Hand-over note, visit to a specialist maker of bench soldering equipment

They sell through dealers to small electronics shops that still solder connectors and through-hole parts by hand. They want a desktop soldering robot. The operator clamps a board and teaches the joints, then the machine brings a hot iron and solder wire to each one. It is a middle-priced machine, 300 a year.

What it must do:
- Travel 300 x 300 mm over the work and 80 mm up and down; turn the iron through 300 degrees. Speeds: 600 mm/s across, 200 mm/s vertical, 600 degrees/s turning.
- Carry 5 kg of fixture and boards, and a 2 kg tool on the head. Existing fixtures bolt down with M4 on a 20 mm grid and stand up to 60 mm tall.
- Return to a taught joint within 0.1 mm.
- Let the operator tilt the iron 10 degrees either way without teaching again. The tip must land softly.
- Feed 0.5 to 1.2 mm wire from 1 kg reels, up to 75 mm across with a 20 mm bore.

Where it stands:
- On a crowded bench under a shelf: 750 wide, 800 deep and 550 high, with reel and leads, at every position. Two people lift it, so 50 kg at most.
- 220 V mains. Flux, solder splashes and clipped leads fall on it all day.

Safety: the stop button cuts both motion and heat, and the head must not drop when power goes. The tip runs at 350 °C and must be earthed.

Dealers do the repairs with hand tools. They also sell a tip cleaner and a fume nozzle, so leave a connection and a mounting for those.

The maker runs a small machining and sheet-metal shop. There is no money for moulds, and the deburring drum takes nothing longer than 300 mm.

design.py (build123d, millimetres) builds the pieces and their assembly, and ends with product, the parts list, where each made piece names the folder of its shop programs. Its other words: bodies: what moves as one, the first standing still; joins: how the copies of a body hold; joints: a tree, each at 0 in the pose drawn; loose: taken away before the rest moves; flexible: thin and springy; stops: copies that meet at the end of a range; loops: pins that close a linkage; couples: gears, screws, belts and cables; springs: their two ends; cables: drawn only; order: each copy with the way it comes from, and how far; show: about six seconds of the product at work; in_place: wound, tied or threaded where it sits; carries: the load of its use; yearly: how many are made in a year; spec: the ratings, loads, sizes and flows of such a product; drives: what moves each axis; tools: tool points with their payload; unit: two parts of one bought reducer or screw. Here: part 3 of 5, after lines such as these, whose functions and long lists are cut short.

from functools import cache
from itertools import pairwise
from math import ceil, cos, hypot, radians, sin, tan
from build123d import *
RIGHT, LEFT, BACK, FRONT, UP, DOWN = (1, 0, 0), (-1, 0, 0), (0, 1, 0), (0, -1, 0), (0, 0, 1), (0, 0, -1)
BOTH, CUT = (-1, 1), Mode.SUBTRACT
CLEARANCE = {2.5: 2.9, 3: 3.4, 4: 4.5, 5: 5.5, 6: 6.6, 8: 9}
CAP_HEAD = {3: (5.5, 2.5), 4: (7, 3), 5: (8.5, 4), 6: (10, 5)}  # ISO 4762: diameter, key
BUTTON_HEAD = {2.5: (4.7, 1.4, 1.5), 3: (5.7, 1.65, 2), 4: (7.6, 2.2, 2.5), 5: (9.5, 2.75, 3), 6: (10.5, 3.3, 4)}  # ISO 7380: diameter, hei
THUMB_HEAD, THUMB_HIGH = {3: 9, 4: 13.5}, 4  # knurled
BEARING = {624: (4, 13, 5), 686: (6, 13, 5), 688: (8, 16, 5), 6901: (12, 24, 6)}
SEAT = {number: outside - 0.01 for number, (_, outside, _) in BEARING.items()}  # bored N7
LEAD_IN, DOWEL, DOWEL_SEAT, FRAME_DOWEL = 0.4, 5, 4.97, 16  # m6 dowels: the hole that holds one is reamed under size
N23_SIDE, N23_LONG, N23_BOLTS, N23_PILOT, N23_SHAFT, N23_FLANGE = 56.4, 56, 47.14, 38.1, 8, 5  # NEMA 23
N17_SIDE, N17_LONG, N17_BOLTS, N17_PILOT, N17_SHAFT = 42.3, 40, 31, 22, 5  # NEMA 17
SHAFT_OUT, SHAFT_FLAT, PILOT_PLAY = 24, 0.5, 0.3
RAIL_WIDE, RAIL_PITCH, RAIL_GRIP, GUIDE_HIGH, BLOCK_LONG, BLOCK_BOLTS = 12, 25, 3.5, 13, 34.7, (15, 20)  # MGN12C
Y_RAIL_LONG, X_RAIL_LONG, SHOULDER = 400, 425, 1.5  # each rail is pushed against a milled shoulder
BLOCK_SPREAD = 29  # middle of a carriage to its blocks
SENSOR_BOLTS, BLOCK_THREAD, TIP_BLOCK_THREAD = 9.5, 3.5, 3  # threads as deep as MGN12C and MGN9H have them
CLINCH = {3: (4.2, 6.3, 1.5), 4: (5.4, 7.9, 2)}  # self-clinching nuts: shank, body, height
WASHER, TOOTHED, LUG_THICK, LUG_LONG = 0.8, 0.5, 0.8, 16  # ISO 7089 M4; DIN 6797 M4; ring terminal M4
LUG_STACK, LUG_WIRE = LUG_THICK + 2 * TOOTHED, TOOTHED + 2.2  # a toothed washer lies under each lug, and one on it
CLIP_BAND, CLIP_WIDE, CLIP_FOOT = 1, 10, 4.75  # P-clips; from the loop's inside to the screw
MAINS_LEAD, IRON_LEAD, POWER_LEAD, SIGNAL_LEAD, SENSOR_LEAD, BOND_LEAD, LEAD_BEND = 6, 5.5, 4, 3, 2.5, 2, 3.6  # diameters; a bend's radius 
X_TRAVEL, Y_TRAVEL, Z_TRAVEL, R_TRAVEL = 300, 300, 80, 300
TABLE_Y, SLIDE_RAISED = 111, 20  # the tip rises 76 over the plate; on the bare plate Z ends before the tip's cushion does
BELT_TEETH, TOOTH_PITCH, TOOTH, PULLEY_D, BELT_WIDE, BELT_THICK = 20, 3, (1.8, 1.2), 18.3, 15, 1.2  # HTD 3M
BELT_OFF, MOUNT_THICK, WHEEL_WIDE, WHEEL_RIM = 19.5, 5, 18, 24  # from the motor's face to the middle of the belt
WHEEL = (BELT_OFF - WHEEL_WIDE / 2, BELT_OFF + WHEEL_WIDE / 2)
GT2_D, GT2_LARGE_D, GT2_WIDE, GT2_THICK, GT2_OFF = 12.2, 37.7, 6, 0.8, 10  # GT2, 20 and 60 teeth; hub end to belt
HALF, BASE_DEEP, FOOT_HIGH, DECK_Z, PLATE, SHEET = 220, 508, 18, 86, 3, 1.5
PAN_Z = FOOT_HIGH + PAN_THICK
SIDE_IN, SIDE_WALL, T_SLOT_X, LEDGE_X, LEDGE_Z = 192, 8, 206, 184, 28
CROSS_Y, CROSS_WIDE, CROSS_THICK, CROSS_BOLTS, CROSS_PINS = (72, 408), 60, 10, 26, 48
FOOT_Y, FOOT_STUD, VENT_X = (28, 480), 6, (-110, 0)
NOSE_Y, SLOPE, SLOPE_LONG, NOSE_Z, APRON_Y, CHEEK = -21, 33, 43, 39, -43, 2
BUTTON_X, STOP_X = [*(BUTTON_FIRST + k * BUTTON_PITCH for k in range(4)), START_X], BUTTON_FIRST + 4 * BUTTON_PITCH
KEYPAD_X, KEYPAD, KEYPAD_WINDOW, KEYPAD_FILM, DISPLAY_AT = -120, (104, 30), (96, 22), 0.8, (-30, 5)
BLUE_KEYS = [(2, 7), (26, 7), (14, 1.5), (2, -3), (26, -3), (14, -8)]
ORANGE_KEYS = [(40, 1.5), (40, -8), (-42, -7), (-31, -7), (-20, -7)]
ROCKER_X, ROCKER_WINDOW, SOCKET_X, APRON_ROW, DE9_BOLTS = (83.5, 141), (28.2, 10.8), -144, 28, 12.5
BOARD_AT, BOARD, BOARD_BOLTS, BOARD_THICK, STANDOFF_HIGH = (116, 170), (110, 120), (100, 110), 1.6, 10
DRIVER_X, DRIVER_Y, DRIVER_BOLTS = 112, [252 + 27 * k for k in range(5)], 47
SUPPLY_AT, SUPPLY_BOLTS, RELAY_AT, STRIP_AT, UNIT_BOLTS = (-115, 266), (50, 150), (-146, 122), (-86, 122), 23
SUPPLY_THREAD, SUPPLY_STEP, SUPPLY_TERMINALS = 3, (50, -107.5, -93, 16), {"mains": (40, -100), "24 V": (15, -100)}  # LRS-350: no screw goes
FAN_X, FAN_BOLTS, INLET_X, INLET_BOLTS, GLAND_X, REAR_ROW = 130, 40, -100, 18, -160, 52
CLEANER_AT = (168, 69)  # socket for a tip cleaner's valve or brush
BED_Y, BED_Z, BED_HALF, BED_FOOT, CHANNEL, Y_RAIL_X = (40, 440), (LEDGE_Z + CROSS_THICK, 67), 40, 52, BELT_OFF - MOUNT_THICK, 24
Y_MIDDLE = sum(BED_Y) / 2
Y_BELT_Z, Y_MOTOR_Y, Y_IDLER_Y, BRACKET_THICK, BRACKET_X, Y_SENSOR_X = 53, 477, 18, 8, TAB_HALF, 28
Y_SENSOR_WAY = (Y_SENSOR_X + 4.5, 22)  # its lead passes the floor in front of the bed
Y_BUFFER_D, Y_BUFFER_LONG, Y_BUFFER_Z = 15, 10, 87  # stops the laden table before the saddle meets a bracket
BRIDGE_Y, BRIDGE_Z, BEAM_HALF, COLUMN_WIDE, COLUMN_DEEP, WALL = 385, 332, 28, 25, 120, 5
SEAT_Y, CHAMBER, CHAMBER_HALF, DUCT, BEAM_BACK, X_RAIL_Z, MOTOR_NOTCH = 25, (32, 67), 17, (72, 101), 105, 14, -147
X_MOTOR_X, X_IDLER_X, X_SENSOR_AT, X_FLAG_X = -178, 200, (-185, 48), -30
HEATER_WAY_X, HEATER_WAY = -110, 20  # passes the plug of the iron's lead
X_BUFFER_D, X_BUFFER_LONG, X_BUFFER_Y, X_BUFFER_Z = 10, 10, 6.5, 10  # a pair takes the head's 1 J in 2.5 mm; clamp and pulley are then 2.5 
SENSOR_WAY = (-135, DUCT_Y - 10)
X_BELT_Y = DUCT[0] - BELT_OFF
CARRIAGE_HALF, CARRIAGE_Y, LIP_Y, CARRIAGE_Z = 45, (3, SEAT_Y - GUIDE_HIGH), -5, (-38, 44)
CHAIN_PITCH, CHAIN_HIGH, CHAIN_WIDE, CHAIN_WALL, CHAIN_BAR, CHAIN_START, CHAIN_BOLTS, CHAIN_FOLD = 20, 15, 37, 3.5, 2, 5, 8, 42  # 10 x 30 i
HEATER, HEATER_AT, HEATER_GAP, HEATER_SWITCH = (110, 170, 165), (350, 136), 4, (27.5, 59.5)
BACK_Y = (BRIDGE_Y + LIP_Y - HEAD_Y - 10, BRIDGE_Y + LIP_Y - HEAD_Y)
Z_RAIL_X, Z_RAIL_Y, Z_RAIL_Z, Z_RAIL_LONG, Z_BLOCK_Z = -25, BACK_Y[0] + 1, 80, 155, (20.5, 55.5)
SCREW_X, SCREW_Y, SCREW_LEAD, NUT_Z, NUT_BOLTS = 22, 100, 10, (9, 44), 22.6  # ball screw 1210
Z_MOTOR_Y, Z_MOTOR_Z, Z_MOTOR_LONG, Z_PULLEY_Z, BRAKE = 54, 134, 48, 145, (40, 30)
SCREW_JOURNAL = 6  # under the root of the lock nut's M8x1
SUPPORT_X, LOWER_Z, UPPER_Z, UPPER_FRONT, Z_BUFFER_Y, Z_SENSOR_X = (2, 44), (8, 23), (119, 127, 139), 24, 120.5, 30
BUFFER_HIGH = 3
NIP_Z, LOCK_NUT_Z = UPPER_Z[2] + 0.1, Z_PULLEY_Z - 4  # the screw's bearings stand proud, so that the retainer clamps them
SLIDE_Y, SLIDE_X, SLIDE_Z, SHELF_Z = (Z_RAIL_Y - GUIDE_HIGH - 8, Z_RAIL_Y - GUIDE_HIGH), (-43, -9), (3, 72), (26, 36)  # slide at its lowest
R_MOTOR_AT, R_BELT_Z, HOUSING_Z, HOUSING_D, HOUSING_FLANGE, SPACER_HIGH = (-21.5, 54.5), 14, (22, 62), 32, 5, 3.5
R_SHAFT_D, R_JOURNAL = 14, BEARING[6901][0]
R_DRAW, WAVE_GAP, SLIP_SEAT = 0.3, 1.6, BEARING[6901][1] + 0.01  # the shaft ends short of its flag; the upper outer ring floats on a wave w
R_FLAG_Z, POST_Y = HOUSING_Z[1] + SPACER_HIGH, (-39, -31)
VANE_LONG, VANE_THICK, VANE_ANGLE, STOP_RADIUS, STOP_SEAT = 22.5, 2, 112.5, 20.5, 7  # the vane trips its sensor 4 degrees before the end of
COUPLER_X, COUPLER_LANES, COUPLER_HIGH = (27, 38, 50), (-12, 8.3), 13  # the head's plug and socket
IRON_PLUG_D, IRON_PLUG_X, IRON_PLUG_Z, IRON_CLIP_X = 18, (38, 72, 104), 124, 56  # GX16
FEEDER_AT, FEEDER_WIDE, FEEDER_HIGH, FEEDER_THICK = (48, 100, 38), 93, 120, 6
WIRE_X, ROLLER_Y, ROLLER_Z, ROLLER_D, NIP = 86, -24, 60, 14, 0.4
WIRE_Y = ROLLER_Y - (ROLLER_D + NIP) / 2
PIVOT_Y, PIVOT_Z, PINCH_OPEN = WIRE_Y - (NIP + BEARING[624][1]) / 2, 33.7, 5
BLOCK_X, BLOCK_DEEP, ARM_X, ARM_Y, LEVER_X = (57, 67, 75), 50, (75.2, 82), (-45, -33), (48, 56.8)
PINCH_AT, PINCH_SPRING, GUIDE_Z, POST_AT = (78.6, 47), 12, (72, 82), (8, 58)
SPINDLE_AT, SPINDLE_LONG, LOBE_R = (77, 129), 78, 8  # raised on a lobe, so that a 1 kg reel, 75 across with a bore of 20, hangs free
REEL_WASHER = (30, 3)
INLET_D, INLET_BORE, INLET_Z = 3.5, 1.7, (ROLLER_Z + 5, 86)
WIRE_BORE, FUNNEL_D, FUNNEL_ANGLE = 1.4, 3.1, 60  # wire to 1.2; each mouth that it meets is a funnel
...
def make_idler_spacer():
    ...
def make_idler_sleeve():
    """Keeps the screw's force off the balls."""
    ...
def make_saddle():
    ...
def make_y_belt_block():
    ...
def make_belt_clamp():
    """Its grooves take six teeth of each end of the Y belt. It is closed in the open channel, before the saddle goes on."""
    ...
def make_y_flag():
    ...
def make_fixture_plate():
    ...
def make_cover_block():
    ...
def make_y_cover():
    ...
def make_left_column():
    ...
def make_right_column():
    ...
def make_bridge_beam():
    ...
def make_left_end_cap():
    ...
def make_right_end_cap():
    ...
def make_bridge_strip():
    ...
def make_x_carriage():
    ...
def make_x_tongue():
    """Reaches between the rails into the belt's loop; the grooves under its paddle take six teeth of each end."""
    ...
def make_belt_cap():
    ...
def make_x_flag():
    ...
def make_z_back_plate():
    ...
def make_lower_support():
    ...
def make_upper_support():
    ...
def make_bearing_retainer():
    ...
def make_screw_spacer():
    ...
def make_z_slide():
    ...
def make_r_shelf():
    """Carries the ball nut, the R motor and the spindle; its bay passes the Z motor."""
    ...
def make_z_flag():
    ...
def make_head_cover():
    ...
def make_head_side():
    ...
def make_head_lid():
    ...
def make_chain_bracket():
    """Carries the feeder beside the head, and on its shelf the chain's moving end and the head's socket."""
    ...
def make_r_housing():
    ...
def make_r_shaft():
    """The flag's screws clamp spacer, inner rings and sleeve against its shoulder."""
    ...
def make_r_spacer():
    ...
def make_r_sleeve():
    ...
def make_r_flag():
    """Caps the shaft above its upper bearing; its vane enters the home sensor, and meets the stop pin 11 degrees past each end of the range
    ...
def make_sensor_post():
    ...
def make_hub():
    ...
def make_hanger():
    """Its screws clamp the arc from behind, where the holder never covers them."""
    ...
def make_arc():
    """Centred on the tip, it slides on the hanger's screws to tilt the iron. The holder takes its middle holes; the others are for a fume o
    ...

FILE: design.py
def make_feeder_block():
    foot, left, right = BLOCK_X
    with BuildPart() as part:
        block((left, right), (-BLOCK_DEEP, 0), (PIVOT_Z - 4.7, ROLLER_Z + 22))
        block((foot, left), (-BLOCK_DEEP, 0), about(4.7, PIVOT_Z))
        hole(N17_PILOT + PILOT_PLAY, [(left, ROLLER_Y, ROLLER_Z)], RIGHT, right - left, LEAD_IN)
        hole(5, [(foot, PIVOT_Y, PIVOT_Z)], RIGHT, right - foot)
        clear(FEED_MOTOR_SCREWS, sunk=4)
        tapped(FEEDER_BLOCK_SCREWS, GUARD_SCREWS)
    return part.part


def make_feed_roller():  # knurled where it grips the wire; drawn smooth
    with BuildPart() as part:
        turned(barrel(ROLLER_D, ROLLER_SPAN))
        hole(N17_SHAFT, [(0, 0, ROLLER_SPAN[0])], UP, 13)
        hole(3, [(0, 0, ROLLER_GRUB_AT)], RIGHT, ROLLER_D / 2)
    return part.part


def make_pinch_arm():
    """Its back rests on the outlet block's pad; its tail meets that block when the rollers are opened."""
    with BuildPart() as part:
        prism("X", ARM_X, outline([(ARM_Y[0], PIVOT_Z - 7.2, 3), (ARM_Y[1], PIVOT_Z - 7.2), (ARM_Y[1], ROLLER_Z + 5, 3), (ARM_Y[0], ROLLER_Z + 5, 3)]))
        rod(6.5, [(ARM_X[1], PIVOT_Y, ROLLER_Z)], RIGHT, 1.5)
        hole(4, [(ARM_X[0], PIVOT_Y, ROLLER_Z)], RIGHT, 9)
        hole(5, [(ARM_X[0], PIVOT_Y, PIVOT_Z)], RIGHT, 9)
        hole(3, [(sum(ARM_X) / 2, PIVOT_Y, z) for z in (PIVOT_Z, ROLLER_Z)], FRONT, 8)
        hole(4.5, [(PINCH_AT[0], ARM_Y[0], PINCH_AT[1])], BACK, 12)
    return part.part


def make_pinch_pin():
    with BuildPart() as part:
        turned([(3.4, -8), (3.98, -7.7), (3.98, 5), (6.5, 5), (6.5, 6.2), (5.9, 6.5)])
    return part.part


def make_pinch_shaft():
    long = ARM_X[1] - LEVER_X[0]
    with BuildPart() as part:
        turned(barrel(4.95, (0, long)))
        for z in ((0, 8), (long - 6.5, long)):
            block((2, 3), about(3), z, CUT)  # flats for the set screws
    return part.part


def make_release_lever():
    with BuildPart() as part:
        prism("X", LEVER_X, oblong((PIVOT_Y - 9, PIVOT_Y + 5), (18, PIVOT_Z + 4.2), 3.5))
        hole(5, [(LEVER_X[0], PIVOT_Y, PIVOT_Z)], RIGHT, 9)
        hole(3, [(sum(LEVER_X) / 2, PIVOT_Y, PIVOT_Z)], FRONT, 9)
    return part.part


def make_outlet_block():
    left, step, right, (low, high) = BLOCK_X[2] + 0.5, ARM_X[1] + 0.5, FEEDER_WIDE - 1, OUTLET_Z
    with BuildPart() as part:
        block((left, right), (ARM_Y[1] + 0.6, 0), (low, high))
        prism("Y", (ARM_Y[1], 0), outline([(left, high), (left, PINCH_AT[1] - 4), (step, PINCH_AT[1] - 4, 3.5), (step, low), (right, low), (right, high)]))
        block((step, right), (WIRE_Y - 5, 0), (low, high))
        hole(2, [(WIRE_X, WIRE_Y, high)], DOWN, high - low, 1)
        hole(FERRULE_D + 0.1, [(WIRE_X, WIRE_Y, low)], UP, FERRULE_SEAT)
        cone(FERRULE_D + 0.1, [(WIRE_X, WIRE_Y, low + FERRULE_SEAT)], UP, 118)
        hole(3, FERRULE_GRUB.points, LEFT, right - WIRE_X)
        tapped(OUTLET_SCREWS, Screws("Pinch screw", CAP, 3, 9, 0, FRONT, [(PINCH_AT[0], ARM_Y[1], PINCH_AT[1])]))
    return part.part


def make_guide_post():
    with BuildPart() as part:
        turned(barrel(8, (0, 5 - WIRE_Y)))
        end_tapped(GUIDE_SCREWS, 0, DOWN)
        hole(INLET_D + 0.1, [(0, -4, -WIRE_Y)], BACK, 8)
        hole(3, [(0, 0, -WIRE_Y)], RIGHT, 4)
    return part.part


def make_inlet_tube():
    low, high = INLET_Z
    with BuildPart() as part:
        rod(INLET_D, [(0, 0, low)], UP, high - low)
        hole(INLET_BORE, [(0, 0, low)], UP, high - low)
        cone(FUNNEL_D, [(0, 0, high)], DOWN, FUNNEL_ANGLE)
    return part.part


def make_outlet_ferrule():
    """Crimped on the wire tube; its funnel ends narrower than the tube's bore."""
    with BuildPart() as part:
        rod(FERRULE_D, [(0, 0, 0)], DOWN, FERRULE_LONG)
        hole(WIRE_BORE, [(0, 0, 0)], DOWN, FERRULE_LONG)
        cone(FUNNEL_D, [(0, 0, 0)], DOWN, FUNNEL_ANGLE)
        hole(3.05, [(0, 0, -FERRULE_LONG)], UP, TUBE_SEAT)
    return part.part


def make_reel_washer():
    """Keeps the reel on its spindle."""
    return ring(CLEARANCE[4], *REEL_WASHER)


def make_spool_spindle():
    with BuildPart() as part:
        turned(barrel(11, (0, SPINDLE_LONG)))
        end_tapped(SPINDLE_SCREW, 0, DOWN)
        end_tapped(SPOOL_SCREW, SPINDLE_LONG, UP)
    return part.part


def make_cover_post():
    with BuildPart() as part:
        turned(barrel(7, (0, BLOCK_DEEP)))
        end_tapped(GUARD_POST_SCREW, 0, DOWN)
        end_tapped(GUARD_SCREWS, BLOCK_DEEP, UP)
    return part.part


def make_feeder_cover():
    (left, right), (low, high), front, flat = GUARD_X, GUARD_Z, -BLOCK_DEEP - GUARD_SHEET, 2 * GUARD_SHEET + 0.5
    notch = (LEVER_X[0] - 6, LEVER_X[1] + 1)
    with BuildPart() as part:
        prism("X", (left + flat, right), strip([(-1, high), (front, high), (front, low)], GUARD_SHEET))
        block((left, notch[0]), (front, 0), (low, low + flat), CUT)
        prism("X", (left + flat, notch[0]), strip([(front, low + 10), (front, low), (-1, low)], GUARD_SHEET))
        prism("Z", (low + flat, high - flat), strip([(left, -1), (left, front), (left + 10, front)], GUARD_SHEET))
        block(notch, (front, 0), (low, PIVOT_Z + 6), CUT)
        clear(GUARD_SCREWS)
    return part.part


# ================================================================ springs and board
def ring(bore, d, high):
    with BuildPart() as part:
        rod(d, [(0, 0, 0)], UP, high)
        hole(bore, [(0, 0, 0)], UP, high)
    return part.part


PINCH_COIL, TIP_COIL = (0.8, 6), (0.6, 8)  # wire, outside diameter


def coil(size, long):
    return ring(size[1] - 2 * size[0], size[1], long)


def make_pinch_spring():
    return coil(PINCH_COIL, PINCH_SPRING)


def make_tip_spring():
    return coil(TIP_COIL, YIELD_SPRING)


def make_motion_board():
    with BuildPart() as part:
        block(about(BOARD[0] / 2), about(BOARD[1] / 2), (0, BOARD_THICK))
        hole(3.2, [(x, y, 0) for x, y in square(*BOARD_BOLTS)], UP, BOARD_THICK)
    return part.part


# ================================================================ bought parts
def hexagon(across, z, mode=Mode.ADD):
    with BuildSketch() as sketch:
        RegularPolygon(across / 2, 6, major_radius=False)
    prism("Z", z, sketch.sketch, mode)


@cache
def make_screw(kind, d, long):
    shank = [(0.76 * d, -long), (d, 0.12 * d - long)]
    with BuildPart() as part:
        if kind == CAP:
            head, key = CAP_HEAD[d]
            turned([*shank, (d, 0), (head, 0), (head, 0.9 * d), (0.9 * head, d)])
            hexagon(key, (0.45 * d, d), CUT)
        elif kind == BUTTON:
            head, high, key = BUTTON_HEAD[d]
            turned([*shank, (d, 0), (head, 0), (head, 0.15 * high), (0.85 * head, 0.55 * high), (0.5 * head, high)])
            hexagon(key, (0.35 * high, high), CUT)
        elif kind == SUNK:
            turned([*shank, (d, -0.62 * d), (2.24 * d, 0)])
            hexagon(BUTTON_HEAD[d][2], (-0.44 * d, 0), CUT)
        elif kind == THUMB:
            head = THUMB_HEAD[d]
            turned([*shank, (d, 0), *barrel(head, (0, THUMB_HIGH))])
            hole(0.7, [at.position for at in PolarLocations(head / 2, 18)], UP, THUMB_HIGH)
        else:
            turned([*shank, (d, 0)])
            hexagon(d / 2, (-0.39 * long, 0), CUT)
    return part.part


def make_nut(d, across, high):
    with BuildPart() as part:
        hexagon(across, (0, high))
        hole(d, [(0, 0, 0)], UP, high)
    return part.part


def make_clinch_nut(d):
    shank, body, high = CLINCH[d]
    return round_part([(shank, -0.9), (shank, 0), (body, 0), (body, high)], d)


def make_stop_post():
    with BuildPart() as part:
        hexagon(8, (0, X_POST_LONG))
        rod(4, [(0, 0, 0)], DOWN, 6)
        hole(4, [(0, 0, X_POST_LONG)], DOWN, 8)
    return part.part


def make_p_clip(d):
    """Holds a round of diameter d along z; its foot lies on x = 0 and points to -y."""
    middle, screw = d / 2 + CLIP_BAND, -d / 2 - CLIP_FOOT
    with BuildPart() as part:
        rod(d + 2 * CLIP_BAND, [(middle, 0, -CLIP_WIDE / 2)], UP, CLIP_WIDE)
        block((0, 2 * CLIP_BAND), (screw - 4, 0), about(CLIP_WIDE / 2))
        hole(d, [(middle, 0, -CLIP_WIDE / 2)], UP, CLIP_WIDE)
        hole(CLEARANCE[3], [(0, screw, 0)], RIGHT, 2 * CLIP_BAND)
    return part.part


def make_wave_washer():
    """Drawn 0.2 higher than its gap."""
    crest = WAVE_GAP - 0.05
    wave = [(-12, crest), (-9, crest), (-2, 0), (2, 0), (9, crest), (12, crest)]
    with BuildPart() as part:
        prism("Y", about(12), strip(wave, 0.25, 10))
        rod(23.7, [(0, 0, 0)], UP, 2 * WAVE_GAP, Mode.INTERSECT)
        hole(20, [(0, 0, 0)], UP, 2 * WAVE_GAP)
    return part.part


def make_head_socket():
    (near, far), x = (CHAIN_Y + y for y in COUPLER_LANES), COUPLER_X[1:]
    with BuildPart() as part:
        block(x, (near, far), (CHAIN_SHELF, CHAIN_SHELF + COUPLER_HIGH))
        block(x, (near - 16, near), (CHAIN_SHELF, CHAIN_SHELF + COUPLER_SCREWS.grip))
        clear(COUPLER_SCREWS)
    return part.part


def make_head_plug():
    lanes, top = [CHAIN_Y + y for y in COUPLER_LANES], CHAIN_SHELF + COUPLER_HIGH
    with BuildPart() as part:
        block(COUPLER_X[:2], lanes, (CHAIN_SHELF + 0.5, top))
        block(about(6, COUPLER_X[1]), about(3, sum(lanes) / 2), (top, top + 1.5))  # latch
    return part.part


def make_jack_post():  # the D-sub's 4-40 threads are drawn as M3
    with BuildPart() as part:
        turned([(3, -6), (3, 0), (5, 0), (5, 4.5)])
        hole(3, [(0, 0, 4.5)], DOWN, 4)
    return part.part


def make_bearing(number):
    """Inner and outer ring."""
    bore, outside, wide = BEARING[number]
    race = bore + 0.32 * (outside - bore)
    return ring(bore, race, wide), ring(race + 0.1, outside, wide)


def round_part(steps, bore=0):
    with BuildPart() as part:
        turned(steps)
        if bore:
            hole(bore, [(0, 0, steps[0][1])], UP, steps[-1][1] - steps[0][1])
    return part.part


def make_grommet(d, wall, bore):
    """For a hole d in a wall under z = 0."""
    return round_part([(d + 1.5, -wall - 1), (d + 1.5, -wall), (d, -wall), (d, 0), (d + 3, 0), (d + 3, 1.5)], bore)


def rail_section(wide, high, play=0):
    half = [(wide / 2 + play, -play), (wide / 2 + play, high - 3.5), (wide / 2 - 1 + play, high - 2.5), (wide / 2 + play, high - 1.5), (wide / 2 + play, high + play)]
    return outline(half + [(-y, z) for y, z in half[::-1]])


def make_rail(long, wide=12, high=8, pitch=RAIL_PITCH, grip=RAIL_GRIP):
    places = [(x, 0, grip) for x in row(pitch, long // pitch)]
    with BuildPart() as part:
        prism("X", about(long / 2), rail_section(wide, high))
        hole(3.5, places, DOWN, grip)
        hole(6, places, UP, high)
    return part.part


def make_guide_block(rail=(12, 8), size=(BLOCK_LONG, 27, GUIDE_HIGH), under=3, bolts=BLOCK_BOLTS, deep=BLOCK_THREAD):
    long, wide, high = size
    with BuildPart() as part:
        block(about(long / 2 - 5), about(wide / 2), (under, high))
        block(about(long / 2), about(wide / 2 - 0.4), (under, high - 0.4))
        prism("X", about(long), rail_section(*rail, 0.03), CUT)
        hole(3, [(x, y, high) for x, y in square(*bolts)], DOWN, deep)
    return part.part


def make_motor_57():
    a, b = N23_SIDE / 2, N23_BOLTS / 2 - 4.5
    with BuildPart() as part:
        prism("Z", (-N23_LONG, 0), oblong(about(a), about(a), 4))
        for x, y in square(2):
            block((x * b, x * a), (y * b, y * a), (-N23_LONG, -N23_FLANGE), CUT)
        rod(N23_PILOT, [(0, 0, 0)], UP, 1.6)
        hole(5, [(x, y, 0) for x, y in square(N23_BOLTS)], DOWN, N23_FLANGE)
        turned(rotor_profile(N23_SHAFT, 34, N23_LONG, 0.05), CUT)
    return part.part


def make_motor_42(long):
    with BuildPart() as part:
        block(about(N17_SIDE / 2), about(N17_SIDE / 2), (-long, 0))
        chamfer(part.edges().filter_by(Axis.Z), 4)
        rod(N17_PILOT, [(0, 0, 0)], UP, 2)
        hole(3, [(x, y, 0) for x, y in square(N17_BOLTS)], DOWN, 4.5)
        turned(rotor_profile(N17_SHAFT, 25, long, 0.05), CUT)
    return part.part


def rotor_profile(shaft, d, long, play=0):
    shaft, d, low, high = shaft + 2 * play, d + 6 * play, 10 - long - play, -9 + play
    return [(shaft, 3 - long - play), (shaft, low), (d, low), (d, high), (shaft, high), (shaft, SHAFT_OUT - 0.4), (shaft - 0.8, SHAFT_OUT)]


def make_rotor(shaft, d, long):
    with BuildPart() as part:
        turned(rotor_profile(shaft, d, long))
        block((shaft / 2 - SHAFT_FLAT, shaft), about(shaft), (4, SHAFT_OUT), CUT)
    return part.part


def htd_teeth(z):
    """Cuts the grooves of an HTD 3M wheel between two heights."""
    wide, deep = TOOTH
    with BuildSketch() as grooves:
        with PolarLocations(PULLEY_D / 2, BELT_TEETH, 180 / BELT_TEETH):
            SlotOverall(2 * deep, wide)
    prism("Z", z, grooves.sketch, CUT)


def make_idler():
    seat, wide = SEAT[686], BEARING[686][2]
    low, high = WHEEL
    with BuildPart() as part:
        turned([(WHEEL_RIM, low), (WHEEL_RIM, low + 1), (PULLEY_D, low + 1), (PULLEY_D, high - 1), (WHEEL_RIM, high - 1), (WHEEL_RIM, high)])
        htd_teeth((low + 1, high - 1))
        hole(11, [(0, 0, low)], UP, WHEEL_WIDE)
        hole(seat, [(0, 0, low)], UP, wide, LEAD_IN)
        hole(seat, [(0, 0, high)], DOWN, wide, LEAD_IN)
    return part.part


def make_pulley(bore, hub, d, rim, z, grub):
    """z: end of the hub, start and end of the teeth; grub: thread and height of the set screw."""
    with BuildPart() as part:
        neck = [(hub, z[1] - 1), (rim, z[1] - 1)] if hub != rim else []
        turned([(hub, z[0]), *neck, (rim, z[1]), (d, z[1]), (d, z[2]), (rim, z[2]), (rim, z[2] + 1)])
        hole(bore, [(0, 0, z[0])], UP, z[2] + 1, 0.3)
        hole(grub[0], [(0, 0, grub[1])], RIGHT, hub / 2)
        if d == PULLEY_D:
            htd_teeth(z[1:])
    return part.part


def make_belt(span, first, second, wide, thick):  # teeth are left off the belts and the GT2 pulleys, and the open X and Y belts are drawn closed at their clamps
    """The belt's back, round a wheel at the origin and another at span along x."""
    def loop(a, b):
        tilt = (a - b) / span
        side = Vector(tilt, (1 - tilt**2) ** 0.5)
        p, q = side * a, Vector(span, 0) + side * b
        with BuildSketch() as sketch:
            with BuildLine():
                Line(p, q)
                ThreePointArc(q, (span + b, 0), (q.X, -q.Y))
                Line((q.X, -q.Y), (p.X, -p.Y))
                ThreePointArc((p.X, -p.Y), (-a, 0), p)
            make_face()
        return sketch.sketch

    with BuildPart() as part:
        prism("Z", about(wide / 2), loop(first / 2 + thick, second / 2 + thick))
        prism("Z", about(wide / 2), loop(first / 2, second / 2), CUT)
    return part.part


def make_ball_screw():
    seat = NIP_Z - 2 * BEARING[688][2]
    with BuildPart() as part:
        turned([(5.4, 2), (6, 2.3), (6, 7.5), (8, 7.5), (8, 8.5), (12, 8.5), (12, seat - 3), (10, seat - 3), (10, seat), (8, seat),
                (8, Z_PULLEY_Z), (SCREW_JOURNAL, Z_PULLEY_Z), *barrel(SCREW_JOURNAL, (0, 159))[2:]])
        block((SCREW_JOURNAL / 2 - SHAFT_FLAT, 5), about(4), (Z_PULLEY_Z + 1, 160), CUT)
    return part.part


def make_ball_nut():
    with BuildPart() as part:
        turned([(24, NUT_Z[0]), (24, SHELF_Z[1]), (40, SHELF_Z[1]), (40, NUT_Z[1])])
        block(about(20), about(15), NUT_Z, Mode.INTERSECT)
        hole(12.1, [(0, 0, NUT_Z[0])], UP, NUT_Z[1])
        hole(CLEARANCE[4], [(x, y, NUT_Z[1]) for x, y in square(NUT_BOLTS)], DOWN, NUT_SCREWS.grip)
    return part.part


def make_sensor():
    with BuildPart() as part:
        block(about(13), about(3.5), (0, 3))
        block(about(6.5), about(3.5), (3, 14))
        block(about(2.5), about(3.5), (5, 14), CUT)
        hole(3.3, [(x, 0, 0) for x in about(SENSOR_BOLTS)], UP, 3)
    return part.part


def make_chain_link(end=0):
    """Pins at the origin, eyes one pitch on. An end link has only one bar, with screw holes: -1 the outer, 1 the inner."""
    inner, half, middle = CHAIN_WIDE / 2 - CHAIN_WALL, CHAIN_HIGH / 2, CHAIN_PITCH / 2
    bolts = middle + end * (middle - CHAIN_BOLTS)
    with BuildPart() as part:
        for s in BOTH:
            for x, start in ((0, inner), (CHAIN_PITCH, CHAIN_WIDE / 2 - 1.7)):
                rod(CHAIN_HIGH, [(x, s * start, 0)], (0, s, 0), 1.7)
                block((x, middle), (s * start, s * (start + 1.7)), about(half))
            block(about(middle - half - 0.3, middle), (s * inner, s * CHAIN_WIDE / 2), about(half))
            rod(7, [(0, s * inner, 0)], (0, s, 0), CHAIN_WALL)
            if s != -end:
                block(about(5, bolts), about(inner), (s * half, s * (half - CHAIN_BAR)))
        hole(7.1, [(CHAIN_PITCH, -CHAIN_WIDE / 2, 0)], BACK, CHAIN_WIDE)
        if end:
            clear(Screws("Chain screw", SUNK, 3, 8, CHAIN_BAR, (0, 0, -end), [(bolts, y, end * (half - CHAIN_BAR)) for y in about(CHAIN_BOLTS)]))
    return part.part


def slab(wide, deep, z, radius=0, edge=0):
    with BuildPart() as part:
        prism("Z", z, oblong(about(wide / 2), about(deep / 2), radius))
        if edge:
            chamfer(part.edges().group_by(Axis.Z)[-1], edge)
    return part.part


def make_supply():
    half, front, back, low = SUPPLY_STEP
    with BuildPart() as part:
        block(about(57.5), about(107.5), (0, 30))
        block(about(half), (front, back), (low, 30), CUT)
        hole(56, [(0, 55, 30)], DOWN, 1)
        hole(4, [(x, y, 0) for x, y in square(*SUPPLY_BOLTS)], UP, SUPPLY_THREAD + 1)
    return part.part


def make_terminal_cover():
    """Closes round the sheaths of the supply's two leads."""
    half, front, back, low = SUPPLY_STEP
    with BuildPart() as part:
        block(about(half), (front, back), (low, 30))
        block(about(half - 1), (front + 1, back), (low, 29), CUT)
        for at, d in zip(SUPPLY_TERMINALS.values(), (MAINS_LEAD, POWER_LEAD)):
            hole(d + 1, [(*at, 30)], DOWN, 1)
    return part.part


def footed_unit(size, bolts, step):
    """An electrical unit on a base with two screw holes; its terminals stand in a step along the top."""
    wide, deep, high = size
    with BuildPart() as part:
        block(about(bolts + 4), about(deep / 2), (0, 3))
        block(about(wide / 2), about(deep / 2), (3, high))
        block(about(wide / 2), (-deep / 2, -deep / 6), (high - step, high), CUT)
        hole(CLEARANCE[3], [(x, 0, 0) for x in about(bolts)], UP, 3)
    return part.part


def make_fan():
    with BuildPart() as part:
        prism("Z", (0, 10), oblong(about(25), about(25), 4))
        hole(47, [(0, 0, 0)], UP, 10)
        rod(22, [(0, 0, 1)], UP, 8)
        with Locations((0, 0, 5)), PolarLocations(17, 7):
            Box(14, 9, 1, rotation=(35, 0, 0))
        hole(4, [(x, y, 0) for x, y in square(FAN_BOLTS)], UP, 10)
    return part.part


def make_mains_inlet():
    with BuildPart() as part:
        prism("Z", (0, 3), oblong(about(22), about(17), 5))
        prism("Z", (-22, 0), oblong(about(13.5), about(15.5), 1.5))
        prism("Z", (-14, 3), outline([(-12, -3), (12, -3), (12, 8), (7, 13), (-7, 13), (-12, 8)]), CUT)
        block(about(11), (-14, -6), (2, 3), CUT)
        hole(CLEARANCE[3], [(x, 0, 0) for x in about(INLET_BOLTS)], UP, 3)
    return part.part


def make_earth_lug():
    with BuildPart() as part:
        rod(8, [(0, 0, 0)], UP, LUG_THICK)
        block((0, 9), about(2), (0, LUG_THICK))
        block((8, LUG_LONG), about(2), (0, 4))
        hole(4.3, [(0, 0, 0)], UP, 1)
    return part.part


def make_stop_body():
    with BuildPart() as part:
        turned([(22, -14), (22, 0), (27, 0), (27, 2), (16, 2), (16, 4)])
        block(about(7.5), about(7.5), (-38, -14))
    return part.part


def make_rocker_body():
    with BuildPart() as part:
        block(about(15.5), about(7), (0, 2))
        block(about(14), about(5.3), (-18, 0))
        for s in BOTH:
            prism("Y", about(3), outline([(s * 13, -SHEET), (s * 14.5, -SHEET), (s * 14, -8), (s * 13, -8)][::-s]))
            block((s * 12, s * 13), about(5.3), (-14, 0), CUT)
        block(about(10), about(2.4), (-25, -18))
    return part.part


def make_rocker(wide=21, high=10):
    with BuildPart() as part:
        prism("Y", about(high / 2), outline([(-wide / 2, 2), (wide / 2, 2), (wide / 2, 3), (0, 3.2), (-wide / 2, 5.5)]))
    return part.part


def d_shell(grow=0):
    return outline([(-7.4 - grow, -4 - grow, 2), (7.4 + grow, -4 - grow, 2), (8.6 + grow, 4 + grow, 2), (-8.6 - grow, 4 + grow, 2)])


def make_socket():
    with BuildPart() as part:
        block(about(15.5), about(6), (-SHEET - 5, -SHEET))
        prism("Z", (-14, 4.5), d_shell())
        hole(3, [(x, 0, 0) for x in about(DE9_BOLTS)], DOWN, 8)
    return part.part


def make_plug():
    """Its mouth is at the origin; the lead leaves at z = 42."""
    with BuildPart() as part:
        prism("Y", about(7), outline([(-16.5, 4), (16.5, 4), (16.5, 16, 2), (9, 19), (7.5, 32, 2), (-7.5, 32, 2), (-9, 19), (-16.5, 16, 2)]))
        prism("Z", (0, 4), d_shell(0.6))
        turned([(11, 32), (8, 42)])
        rod(5.5, [(x, 0, 16) for x in about(DE9_BOLTS)], UP, 19)
        rod(3, [(x, 0, 4) for x in about(DE9_BOLTS)], DOWN, 3.5)  # jack screws
        prism("Z", (0, 4), d_shell(), CUT)
    return part.part


def make_keypad():
    with BuildPart() as part:
        prism("Z", (0, KEYPAD_FILM), oblong(about(KEYPAD[0] / 2), about(KEYPAD[1] / 2), 1))
        block(about(KEYPAD_WINDOW[0] / 2 - 0.5), about(KEYPAD_WINDOW[1] / 2 - 0.5), (-12, 0))
        for field in ((-50, -12), (-9, 50)):
            prism("Z", (KEYPAD_FILM, KEYPAD_FILM + 0.3), oblong(field, about(13), 4))
            prism("Z", (KEYPAD_FILM, KEYPAD_FILM + 0.3), oblong((field[0] + 0.8, field[1] - 0.8), about(12.2), 3.2), CUT)
        rod(2.5, [(40, 9, KEYPAD_FILM)], UP, 0.8)
    return part.part


def make_controller_case():
    wide, deep, high = HEATER
    with BuildPart() as part:
        prism("Y", (2, deep), oblong(about(wide / 2), (0, high), 2))
        hole(4, seen_from(CONTROLLER, HEATER_SCREWS).under(HEATER_SCREWS.grip), LEFT, 8)
        prism("Z", (high - 1, high), slots([(x, y) for x in about(22) for y in row(9, 9, 100)], 34, 3), CUT)
    return part.part


def make_controller_face():
    wide, _, high = HEATER
    with BuildPart() as part:
        prism("Y", (0, 2), oblong(about(wide / 2), (0, high), 2))
        prism("Y", (-0.6, 0), oblong(about(30.5), (115, 140), 1))
        prism("Y", (-0.6, 0), oblong(about(10.5, HEATER_SWITCH[0]), about(7.5, HEATER_SWITCH[1]), 1))
        screws = [(x, z) for x in about(wide / 2 - 5) for z in (4.5, 103, high - 4.5)]
        rod(4.5, [(x, 0, z) for x, z in screws], FRONT, 0.8)
        for angle in (0, 90):
            prism("Y", (-0.8, 0), slots(screws, 2.8, 0.6, angle), CUT)  # cross recesses
    return part.part


PENDANT_POSTS = [Vector(x, 0, PENDANT_HIGH / 2) for x in about(DE9_BOLTS)]


def make_pendant():
    half = [(48, 0, 10), (48, 122, 12), (66, 138, 8), (66, 230, 10)]
    case = outline(half + [(-x, y, r) for x, y, r in half[::-1]])
    seam = case - offset(case, -0.6)
    with BuildPart() as part:
        prism("Z", (0, PENDANT_HIGH), case)
        fillet(part.edges().group_by(Axis.Z)[0] + part.edges().group_by(Axis.Z)[-1], 3)
        prism("Z", about(0.4, PENDANT_HIGH / 2), seam, CUT)  # between the two shells
        prism("Z", (PENDANT_HIGH - 1, PENDANT_HIGH), oblong(about(42), (6, 131), 4), CUT)
        prism("Z", (PENDANT_HIGH - 1, PENDANT_HIGH), oblong(about(56), (146, 220), 3), CUT)
        prism("Y", (-4, 1), Pos(0, PENDANT_HIGH / 2) * d_shell())
        rod(5, PENDANT_POSTS, FRONT, 4)
        hole(3, PENDANT_POSTS, FRONT, 4)
    return part.part


PENDANT_KEYS = [(x, KEY_START + j * KEY_PITCH[1], j == 4 or (j < 4 and i in (0, KEY_COUNT[0] - 1))) for i, x in enumerate(row(KEY_PITCH[0], KEY_COUNT[0])) for j in range(KEY_COUNT[1])]


def make_key_sheet():
    with BuildPart() as part:
        prism("Z", (PENDANT_HIGH - 1, PENDANT_HIGH), oblong(about(42), (6, 131), 4))
        with Locations(*[(x, y, PENDANT_HIGH) for x, y, capped in PENDANT_KEYS if not capped]):
            Box(10, 11, 1.4)
    return part.part


# ================================================================ assembly
IDLERS = (Y_IDLER, X_IDLER)
IDLER_SEATS = (WHEEL[0], WHEEL[1] - BEARING[686][2])
REAR = facing((0, BASE_DEEP + SHEET, REAR_ROW), BACK, LEFT)
FACE = CONTROLLER * Rot(90, 0, 0)
HEATER_X, HEATER_Y, HEATER_Z = HEATER_OUT = (-262, HEATER_AT[0] + HEATER[1], 280)
SOCKET_PLUG = APRON * Pos(SOCKET_X, 0, 0.5)
PENDANT_PLUG = PENDANT * Pos(0, 0, PENDANT_HIGH / 2) * Rot(90, 0, 0)
FERRITE = facing((-152, -70, 89), (-0.34, -0.94, -0.05))
NEEDLE = IRON * facing((NOZZLE_X, 0, BARREL_Z), (cos(radians(NEEDLE_RISE)), 0, sin(radians(NEEDLE_RISE))))
PINCH_ROLLER = FEEDER * facing((WIRE_X - BEARING[624][2] / 2, PIVOT_Y, ROLLER_Z), RIGHT)
Z_BEARING_Z = [NIP_Z - k * BEARING[688][2] for k in (2, 1)]
R_BEARING_Z = (HOUSING_Z[0], HOUSING_Z[1] - BEARING[6901][2])
X_POST_LONG = HALF - X_TRAVEL / 2 - CARRIAGE_HALF - X_BUFFER_LONG
X_POSTS = [BRIDGE * facing(at, (-s, 0, 0), UP) for s in BOTH for at in X_STOPS[s]]
CLEANER = facing((CLEANER_AT[0], BASE_DEEP + SHEET, CLEANER_AT[1]), BACK, LEFT)
LEAD_CLIP = TOOL * Pos(HUB_HALF, LEAD_CLIP_Y, sum(HUB_Z) / 2)
IRON_PLUG_Y = BACK_Y[1] + PLATE + CLIP_BAND + IRON_PLUG_D / 2
IRON_PLUG = HEAD * facing((0, IRON_PLUG_Y, IRON_PLUG_Z), RIGHT, BACK)

if __name__ == "__main__":
    guide_block, sensor, idler, idler_pin, idler_spacer = make_guide_block(), make_sensor(), make_idler(), make_idler_pin(), make_idler_spacer()
    y_rail, x_rail, stop_block, stop_post = make_rail(Y_RAIL_LONG), make_rail(X_RAIL_LONG), make_y_stop_block(), make_stop_post()
    motor_57, rotor_57, motor_42, rotor_42 = make_motor_57(), make_rotor(N23_SHAFT, 34, N23_LONG), make_motor_42(N17_LONG), make_rotor(N17_SHAFT, 25, N17_LONG)
    drive_pulley = make_pulley(N23_SHAFT, 18, PULLEY_D, WHEEL_RIM, (3.5, WHEEL[0] + 1, WHEEL[1] - 1), (4, PULLEY_GRUB_AT))
    motor_pulley, screw_pulley = (make_pulley(bore, 16, GT2_D, 16, (0, *about(3.5, GT2_OFF)), (3, GT2_GRUB_AT)) for bore in (N17_SHAFT, SCREW_JOURNAL))
    chain_link, bearing = make_chain_link(), {number: make_bearing(number) for number in BEARING}
    cross_member, cover_block, guide_post, plug = make_cross_member(), make_cover_block(), make_guide_post(), make_plug()
    foot = round_part([(27, -FOOT_HIGH), (32, -3), (32, 0), (FOOT_STUD, 0), (FOOT_STUD, 11)])
    buffer = round_part([(6.7, -BUFFER_HIGH), (8, 0)])
    x_buffer, y_buffer = (round_part([(4, -6), (4, 0), (d, 0), (d, long)]) for d, long in ((X_BUFFER_D, X_BUFFER_LONG), (Y_BUFFER_D, Y_BUFFER_LONG)))
    start, joint, end = IRON_PLUG_X
    iron_socket = round_part([(9, start), (IRON_PLUG_D, start + 10), (IRON_PLUG_D, joint)])
    iron_plug = round_part([(IRON_PLUG_D, joint), (IRON_PLUG_D, joint + 8), (15, joint + 8), (15, end - 10), (9, end)])

    standoff, driver = ring(3, 4.2, STANDOFF_HIGH), footed_unit((86, 21, 52), DRIVER_BOLTS, 12)
    button = round_part([(14, -32), (14, -22), (19, -22), (19, 0), (22, 0), (22, 0.8), (19.5, 1.8), (16.4, 1.8), (16.4, 1.2), (15.6, 1.2), (15.6, 2)])
    button_nut, rocker_body, rocker = make_nut(19, 22, 3), make_rocker_body(), make_rocker()
    dowel = round_part(barrel(DOWEL, (0, 18)))
    deck, jack_post, idler_sleeve = make_deck(), make_jack_post(), make_idler_sleeve()
    clinch_nut, inlet_nut, washer = {d: make_clinch_nut(d) for d in CLINCH}, make_nut(3, 5.5, 4), ring(4.3, 9, WASHER)
    earth_stud, lug, lock_washer, earth_nut = round_part([(4, 0), (4, 11.5), (3.1, 12)]), make_earth_lug(), ring(4.3, 8, 0.5), make_nut(4, 7, 3.2)
    panel_key, pendant_key = slab(9.5, 8, (KEYPAD_FILM, KEYPAD_FILM + 0.8), 2.5), slab(10, 11, (PENDANT_HIGH, PENDANT_HIGH + 0.7), 1.5)
    green_key, controller_foot = round_part([(10, 0), (10, 1.2), (8, 2)]), round_part([(9, -5), (12, -3), (12, 0)])

    assembly = Compound(children=[
        BASE * make_bottom_pan(),  # Bottom pan-1
        BASE * make_left_side_member(),  # Left side member-1
        BASE * make_right_side_member(),  # Right side member-1
        *[Pos(0, y, LEDGE_Z) * cross_member for y in CROSS_Y],  # Cross member
        *CROSS_SCREWS.copies(),  # Cross member screw
        *CROSS_DOWELS.copies(),  # Cross member dowel
        *PAN_SCREWS.copies(),  # Pan screw
        *PAN_SCREWS.washers(lock_washer, TOOTHED),  # Pan lock washer
        *[Pos(at) * foot for at in FEET],  # Foot
        *[at * deck for at in (BASE, END_FOR_END)],  # Deck
        *DECK_SCREWS.copies(),  # Deck screw
        BASE * make_console(),  # Console-1
        Pos(*Y_SENSOR_WAY, DECK_Z) * make_grommet(7, SHEET, 4),  # Floor grommet-1
        BASE * make_left_cheek(),  # Left cheek-1
        BASE * make_right_cheek(),  # Right cheek-1
        APRON * make_apron(),  # Apron-1
        *CONSOLE_SCREWS.copies(),  # Console screw
        *CONSOLE_SCREWS.nuts(clinch_nut[4], CHEEK),  # Console nut
        *[PANEL * Pos(x, 0, 0) * button for x in BUTTON_X],  # Push button
        *[PANEL * Pos(x, 0, -SHEET - 3) * button_nut for x in BUTTON_X],  # Button nut
        PANEL * Pos(STOP_X, 0, 0) * make_stop_body(),  # Stop switch-1
        PANEL * Pos(STOP_X, 0, 0) * round_part([(29, 4), (30, 5), (30, 8), (27, 10.5), (18, 12)]),  # Stop mushroom-1
        PANEL * Pos(STOP_X, 0, -SHEET - 4) * make_nut(22, 26, 4),  # Stop nut-1
        PANEL * Pos(KEYPAD_X, 0, 0) * make_keypad(),  # Keypad-1
        PANEL * Pos(KEYPAD_X, 0, 0) * Pos(DISPLAY_AT) * slab(29, 9.5, (KEYPAD_FILM, KEYPAD_FILM + 0.4)),  # Program display-1
        *[PANEL * Pos(KEYPAD_X + x, y) * panel_key for x, y in BLUE_KEYS],  # Jog key
        *[PANEL * Pos(KEYPAD_X + x, y) * panel_key for x, y in ORANGE_KEYS],  # Program key
        *[APRON * Pos(x, 0, 0) * rocker_body for x in ROCKER_X],  # Rocker switch
        *[APRON * Pos(x, 0, 0) * rocker for x in ROCKER_X],  # Rocker
        APRON * Pos(SOCKET_X, 0, 0) * make_socket(),  # Pendant socket-1
        *[APRON * Pos(x, 0, 0) * jack_post for x in about(DE9_BOLTS, SOCKET_X)],  # Jack post
        BASE * make_rear_panel(),  # Rear panel-1
        *REAR_SCREWS.copies(),  # Rear panel screw
        facing((FAN_X, BASE_DEEP, REAR_ROW), FRONT, RIGHT) * make_fan(),  # Fan-1
        *FAN_SCREWS.copies(),  # Fan screw
        REAR * Pos(-INLET_X, 0, 0) * make_mains_inlet(),  # Mains inlet-1
        *INLET_SCREWS.copies(),  # Inlet screw
        *INLET_SCREWS.nuts(inlet_nut, SHEET),  # Inlet nut
        REAR * Pos(-GLAND_X, 0, 0) * round_part([(12, -8), (12, 0), (17, 0), (17, 15), (12, 21)], 6.5),  # Cable gland-1
        REAR * Pos(-GLAND_X, 0, -SHEET - 4) * make_nut(12, 17, 4),  # Gland nut-1
        CLEANER * round_part([(8, -14), (8, -9), (12, -9), (12, 0), (15, 0), (15, 1.5), (11.5, 1.5), (11.5, 7)]),  # Cleaner socket-1
        CLEANER * Pos(0, 0, -SHEET - 3) * make_nut(12, 15, 3),  # Cleaner socket nut-1
        Pos(*SUPPLY_AT, PAN_Z) * make_supply(),  # Power supply-1
        Pos(*SUPPLY_AT, PAN_Z) * make_terminal_cover(),  # Terminal cover-1
        *SUPPLY_SCREWS.copies(),  # Supply screw
        *SUPPLY_SCREWS.washers(washer, WASHER),  # Supply washer
        *SUPPLY_SCREWS.washers(lock_washer, WASHER + TOOTHED),  # Supply lock washer
        *[Pos(DRIVER_X, y, PAN_Z) * driver for y in DRIVER_Y],  # Stepper driver
        *DRIVER_SCREWS.copies(),  # Driver screw
        Pos(*RELAY_AT, PAN_Z) * footed_unit((36, 26, 40), UNIT_BOLTS, 14),  # Stop relay-1
        Pos(*STRIP_AT, PAN_Z) * footed_unit((36, 26, 26), UNIT_BOLTS, 8),  # Terminal block-1
        *RELAY_SCREWS.copies(),  # Relay screw
        *[Pos(x, y, FOOT_HIGH) * standoff for x, y in square(*BOARD_BOLTS, BOARD_AT)],  # Standoff
        Pos(*BOARD_AT, FOOT_HIGH + STANDOFF_HIGH) * make_motion_board(),  # Motion board-1
        *BOARD_SCREWS.copies(),  # Board screw
        *[at * Pos(0, 0, -sheet) * earth_stud for at, sheet in EARTHS],  # Earth stud
        *[at * Pos(0, 0, TOOTHED) * lug for at, _ in EARTHS],  # Earth lug
        *[at * Pos(0, 0, z) * lock_washer for at, _ in EARTHS for z in (0, TOOTHED + LUG_THICK)],  # Earth lock washer
        *[at * Pos(0, 0, LUG_STACK) * earth_nut for at, _ in EARTHS],  # Earth nut

        BASE * make_y_bed(),  # Y bed-1
        *BED_SCREWS.copies(),  # Bed screw
        *BED_DOWELS.copies(),  # Bed dowel
        *[facing((s * Y_RAIL_X, Y_MIDDLE, BED_Z[1]), UP, BACK) * y_rail for s in BOTH],  # Y rail
        *Y_RAIL_SCREWS.copies(),  # Y rail screw
        *[facing((x, y, BED_Z[1]), UP, BACK) * guide_block for x, y in square(2 * Y_RAIL_X, 2 * BLOCK_SPREAD, (0, TABLE_Y))],  # Y guide block
        BASE * make_y_motor_bracket(),  # Y motor bracket-1
        *MOTOR_BRACKET_SCREWS.copies(),  # Motor bracket screw
        BASE * make_y_idler_bracket(),  # Y idler bracket-1
        *IDLER_BRACKET_SCREWS.copies(),  # Idler bracket screw
        *[at * stop_block for at in Y_STOPS.values()],  # Y stop block
        *Y_STOP_SCREWS["Front"].copies(),  # Front stop screw
        *Y_STOP_SCREWS["Rear"].copies(),  # Rear stop screw
        *[at * facing(Y_BUFFER_AT, BACK) * y_buffer for at in Y_STOPS.values()],  # Y buffer
        Y_MOTOR * motor_57,  # Y motor-1
        Y_MOTOR * rotor_57,  # Y rotor-1
        *Y_MOTOR_SCREWS.copies(),  # Y motor screw
        *[at * drive_pulley for at in (Y_MOTOR, X_MOTOR)],  # Drive pulley
        *Y_PULLEY_GRUB.copies(),  # Y pulley set screw
        *[at * idler for at in IDLERS],  # Idler
        *[at * idler_pin for at in IDLERS],  # Idler pin
        *[at * idler_spacer for at in IDLERS],  # Idler spacer
        *[at * Pos(0, 0, WHEEL[0] + BEARING[686][2]) * idler_sleeve for at in IDLERS],  # Idler sleeve
        *[at * Pos(0, 0, -WASHER) * washer for at in IDLERS],  # Idler washer
        *[at * Pos(0, 0, z) * bearing[686][0] for at in IDLERS for z in IDLER_SEATS],  # Idler bearing inner
        *[at * Pos(0, 0, z) * bearing[686][1] for at in IDLERS for z in IDLER_SEATS],  # Idler bearing outer
        *Y_IDLER_SCREW.copies(),  # Y idler screw
        facing((0, Y_IDLER_Y, Y_BELT_Z), RIGHT, BACK) * make_belt(Y_MOTOR_Y - Y_IDLER_Y, PULLEY_D, PULLEY_D, BELT_WIDE, BELT_THICK),  # Y belt-1
        Pos(Y_SENSOR_X, Y_SENSOR_Y, DECK_Z) * sensor,  # Y home sensor-1
        *Y_SENSOR_SCREWS.copies(),  # Y sensor screw
        TABLE * make_saddle(),  # Saddle-1
        *SADDLE_SCREWS.copies(),  # Saddle screw
        TABLE * make_y_belt_block(),  # Y belt block-1
        *BELT_BLOCK_SCREWS.copies(),  # Belt block screw
        TABLE * Pos(0, 0, Y_CLAMP_Z) * make_belt_clamp(),  # Belt clamp-1
        *Y_CLAMP_SCREWS.copies(),  # Y clamp screw
        TABLE * make_y_flag(),  # Y flag-1
        *Y_FLAG_SCREWS.copies(),  # Y flag screw
        TABLE * make_fixture_plate(),  # Fixture plate-1
        *FIXTURE_SCREWS.copies(),  # Fixture screw
        *[at * cover_block for at in (BASE, END_FOR_END)],  # Cover block
        *COVER_BLOCK_SCREWS.copies(),  # Cover block screw
        *COVER_BLOCK_SCREWS.nuts(clinch_nut[4], SHEET),  # Cover block nut
        BASE * make_y_cover(),  # Y cover-1
        *Y_COVER_SCREWS.copies(),  # Y cover screw
        *Y_COVER_REAR_SCREWS.copies(),  # Y cover rear screw

        BRIDGE * make_left_column(),  # Left column-1
        BRIDGE * make_right_column(),  # Right column-1
        *COLUMN_SCREWS[-1].copies(),  # Left column screw
        *COLUMN_SCREWS[1].copies(),  # Right column screw
        *COLUMN_DOWELS[-1].copies(),  # Left column dowel
        *COLUMN_DOWELS[1].copies(),  # Right column dowel
        BRIDGE * make_bridge_beam(),  # Bridge beam-1
        BRIDGE * Pos(*SENSOR_WAY, BEAM_HALF) * make_grommet(7, WALL, 4),  # Sensor grommet-1
        BRIDGE * facing((HEATER_WAY_X, BEAM_BACK, 0), BACK) * make_grommet(HEATER_WAY, BEAM_BACK - DUCT[1], 5.6),  # Heater grommet-1
        BRIDGE * make_left_end_cap(),  # Left end cap-1
        BRIDGE * make_right_end_cap(),  # Right end cap-1
        *BEAM_SCREWS[-1].copies(),  # Left beam screw
        *BEAM_SCREWS[1].copies(),  # Right beam screw
        *BEAM_DOWELS[-1].copies(),  # Left beam dowel
        *BEAM_DOWELS[1].copies(),  # Right beam dowel
        *BRIDGE_SCREWS.copies(),  # Bridge screw
        *BRIDGE_DOWELS.copies(),  # Bridge dowel
        *[at * stop_post for at in X_POSTS],  # X stop post
        *[at * Pos(0, 0, X_POST_LONG) * x_buffer for at in X_POSTS],  # X buffer
        BRIDGE * make_bridge_strip(),  # Bridge strip-1
        *STRIP_SCREWS.copies(),  # Strip screw
        *[BRIDGE * facing((0, SEAT_Y, s * X_RAIL_Z), FRONT, RIGHT) * x_rail for s in BOTH],  # X rail
        *X_RAIL_SCREWS.copies(),  # X rail screw
        *[CARRIAGE * facing((x, SEAT_Y, z), FRONT, RIGHT) * guide_block for x, z in square(2 * BLOCK_SPREAD, 2 * X_RAIL_Z)],  # X guide block
        X_MOTOR * motor_57,  # X motor-1
        X_MOTOR * rotor_57,  # X rotor-1
        *X_MOTOR_SCREWS.copies(),  # X motor screw
        *X_PULLEY_GRUB.copies(),  # X pulley set screw
        *X_IDLER_SCREW.copies(),  # X idler screw
        BRIDGE * facing((X_MOTOR_X, X_BELT_Y, 0), FRONT, RIGHT) * make_belt(X_IDLER_X - X_MOTOR_X, PULLEY_D, PULLEY_D, BELT_WIDE, BELT_THICK),  # X belt-1
        BRIDGE * facing((*X_SENSOR_AT, BEAM_HALF), UP, BACK) * sensor,  # X home sensor-1
        *X_SENSOR_SCREWS.copies(),  # X sensor screw
        CHAIN[0] * make_chain_link(-1),  # Chain fixed end-1
        *[at * chain_link for at in CHAIN[1:-1]],  # Chain link
        CHAIN[-1] * make_chain_link(1),  # Chain moving end-1
        *CHAIN_SCREWS.copies(),  # Chain screw
        CARRIAGE * make_x_carriage(),  # X carriage-1
        *CARRIAGE_SCREWS.copies(),  # Carriage screw
        CARRIAGE * make_x_tongue(),  # X tongue-1
        *TONGUE_SCREWS.copies(),  # Tongue screw
        CARRIAGE * make_belt_cap(),  # Belt cap-1
        *X_CLAMP_SCREWS.copies(),  # X clamp screw
        CARRIAGE * make_x_flag(),  # X flag-1
        *X_FLAG_SCREWS.copies(),  # X flag screw

        HEAD * make_z_back_plate(),  # Z back plate-1
        *[HEAD * facing(at, BACK) * dowel for at in HEAD_DOWELS],  # Head dowel
        *HEAD_SCREWS.copies(),  # Head screw
        HEAD * facing((Z_RAIL_X, Z_RAIL_Y, Z_RAIL_Z), FRONT, UP) * make_rail(Z_RAIL_LONG),  # Z rail-1
        *Z_RAIL_SCREWS.copies(),  # Z rail screw
        *[SLIDE * facing((Z_RAIL_X, Z_RAIL_Y, z), FRONT, UP) * guide_block for z in Z_BLOCK_Z],  # Z guide block
        HEAD * make_lower_support(),  # Lower support-1
        *LOWER_SCREWS.copies(),  # Lower support screw
        HEAD * make_upper_support(),  # Upper support-1
        *UPPER_SCREWS.copies(),  # Upper support screw
        *[HEAD * facing((SCREW_X, Z_BUFFER_Y, z), way) * buffer for z, way in ((LOWER_Z[1], DOWN), (UPPER_Z[0], UP))],  # Z buffer
        Z_SCREW * make_ball_screw(),  # Ball screw-1
        SLIDE * Pos(SCREW_X, SCREW_Y, 0) * make_ball_nut(),  # Ball nut-1
        *NUT_SCREWS.copies(),  # Ball nut screw
        Z_SCREW * Pos(0, 0, 2) * bearing[686][0],  # Lower bearing inner-1
        Z_SCREW * Pos(0, 0, 2) * bearing[686][1],  # Lower bearing outer-1
        *[Z_SCREW * Pos(0, 0, z) * bearing[688][0] for z in Z_BEARING_Z],  # Upper bearing inner
        *[Z_SCREW * Pos(0, 0, z) * bearing[688][1] for z in Z_BEARING_Z],  # Upper bearing outer
        Z_SCREW * Pos(0, 0, NIP_Z) * make_bearing_retainer(),  # Bearing retainer-1
        *RETAINER_SCREWS.copies(),  # Retainer screw
        Z_SCREW * Pos(0, 0, NIP_Z) * make_screw_spacer(),  # Screw spacer-1
        Z_SCREW * Pos(0, 0, LOCK_NUT_Z) * make_nut(8, 13, 4),  # Lock nut-1
        SCREW_PULLEY_GRUB.frame * screw_pulley,  # Screw pulley-1
        *SCREW_PULLEY_GRUB.copies(),  # Screw pulley set screw
        Z_MOTOR * make_motor_42(Z_MOTOR_LONG),  # Z motor-1
        Z_MOTOR * make_rotor(N17_SHAFT, 25, Z_MOTOR_LONG),  # Z rotor-1
        Z_MOTOR * Pos(0, 0, -Z_MOTOR_LONG) * round_part(barrel(BRAKE[0], (-BRAKE[1], 0), 1)),  # Z brake-1
        *Z_MOTOR_SCREWS.copies(),  # Z motor screw
        *[grub.frame * motor_pulley for grub in (Z_PULLEY_GRUB, R_PULLEY_GRUB)],  # Motor pulley
        *Z_PULLEY_GRUB.copies(),  # Z pulley set screw
        Z_PULLEY_GRUB.frame * facing((0, 0, GT2_OFF), UP, BACK) * make_belt(SCREW_Y - Z_MOTOR_Y, GT2_D, GT2_D, GT2_WIDE, GT2_THICK),  # Z belt-1
        HEAD * facing((Z_SENSOR_X, UPPER_FRONT, Z_MOTOR_Z), FRONT, RIGHT) * sensor,  # Z home sensor-1
        *Z_SENSOR_SCREWS.copies(),  # Z sensor screw
        SLIDE * make_z_slide(),  # Z slide-1
        *SLIDE_SCREWS.copies(),  # Slide screw
        SLIDE * make_r_shelf(),  # R shelf-1
        *[SLIDE * facing(at, DOWN) * dowel for at in SHELF_DOWELS],  # Shelf dowel
        *SHELF_SCREWS.copies(),  # Shelf screw
        SLIDE * make_z_flag(),  # Z flag-1
        *Z_FLAG_SCREWS.copies(),  # Z flag screw
        HEAD * make_head_cover(),  # Head cover-1
        HEAD * make_head_side(),  # Head side-1
        HEAD * make_head_lid(),  # Head lid-1
        *HOOD_SCREWS[-1].copies(),  # Left cover screw
        *HOOD_SCREWS[1].copies(),  # Right cover screw
        *LID_SCREWS.copies(),  # Lid screw
        HEAD * make_chain_bracket(),  # Chain bracket-1
        *BRACKET_SCREWS.copies(),  # Chain bracket screw
        *CHAIN_END_SCREWS.copies(),  # Chain end screw
        HEAD * make_head_socket(),  # Head socket-1
        HEAD * make_head_plug(),  # Head plug-1
        *COUPLER_SCREWS.copies(),  # Head socket screw
        IRON_PLUG * iron_socket,  # Iron socket-1
        IRON_PLUG * iron_plug,  # Iron plug-1
        HEAD * facing((IRON_CLIP_X, BACK_Y[1] + PLATE, IRON_PLUG_Z), RIGHT, BACK) * make_p_clip(IRON_PLUG_D),  # Socket clip-1
        *IRON_CLIP_SCREW.copies(),  # Socket clip screw

        R_MOTOR * motor_42,  # R motor-1
        R_MOTOR * rotor_42,  # R rotor-1
        *R_MOTOR_SCREWS.copies(),  # R motor screw
        *R_PULLEY_GRUB.copies(),  # R pulley set screw
        SLIDE * facing((0, 0, R_BELT_Z), UP, R_MOTOR_AT) * make_belt(hypot(*R_MOTOR_AT), GT2_LARGE_D, GT2_D, GT2_WIDE, GT2_THICK),  # R belt-1

        SLIDE * make_pulley(R_SHAFT_D, 25, GT2_LARGE_D, 42, (2, *about(3.5, R_BELT_Z)), (4, LARGE_GRUB_AT)),  # Large pulley-1
        *LARGE_PULLEY_GRUB.copies(),  # Large pulley set screw
        SLIDE * make_r_housing(),  # R housing-1
        SLIDE * Pos(R_STOP) * round_part(barrel(DOWEL, (-STOP_SEAT, 40 - STOP_SEAT))),  # R stop pin-1
        *HOUSING_SCREWS.copies(),  # R housing screw
        *[SLIDE * Pos(0, 0, z) * bearing[6901][0] for z in R_BEARING_Z],  # R bearing inner
        *[SLIDE * Pos(0, 0, z) * bearing[6901][1] for z in R_BEARING_Z],  # R bearing outer
        SLIDE * make_r_shaft(),  # R shaft-1
        SLIDE * Pos(0, 0, HOUSING_Z[0] + BEARING[6901][2]) * make_r_sleeve(),  # R sleeve-1
        SLIDE * Pos(0, 0, R_BEARING_Z[1] - WAVE_GAP) * make_wave_washer(),  # Wave washer-1
        SLIDE * Pos(0, 0, HOUSING_Z[1]) * make_r_spacer(),  # R spacer-1
        VANE * make_r_flag(),  # R flag-1
        *R_FLAG_SCREWS.copies(),  # R flag screw
        SLIDE * make_sensor_post(),  # Sensor post-1
        *POST_SCREWS.copies(),  # Sensor post screw
        SLIDE * facing((0, POST_Y[1], R_FLAG_Z + VANE_THICK / 2), BACK, UP) * sensor,  # R home sensor-1
        *R_SENSOR_SCREWS.copies(),  # R sensor screw

        TOOL * make_hub(),  # Hub-1
        *HUB_SCREW.copies(),  # Hub screw
        LEAD_CLIP * make_p_clip(IRON_LEAD),  # Lead clip-1
        *LEAD_CLIP_SCREW.copies(),  # Lead clip screw
        TOOL * make_hanger(),  # Hanger-1
        *HANGER_SCREWS.copies(),  # Hanger screw
        IRON * make_arc(),  # Arc-1
        *SLOT_SCREWS.copies(),  # Slot screw
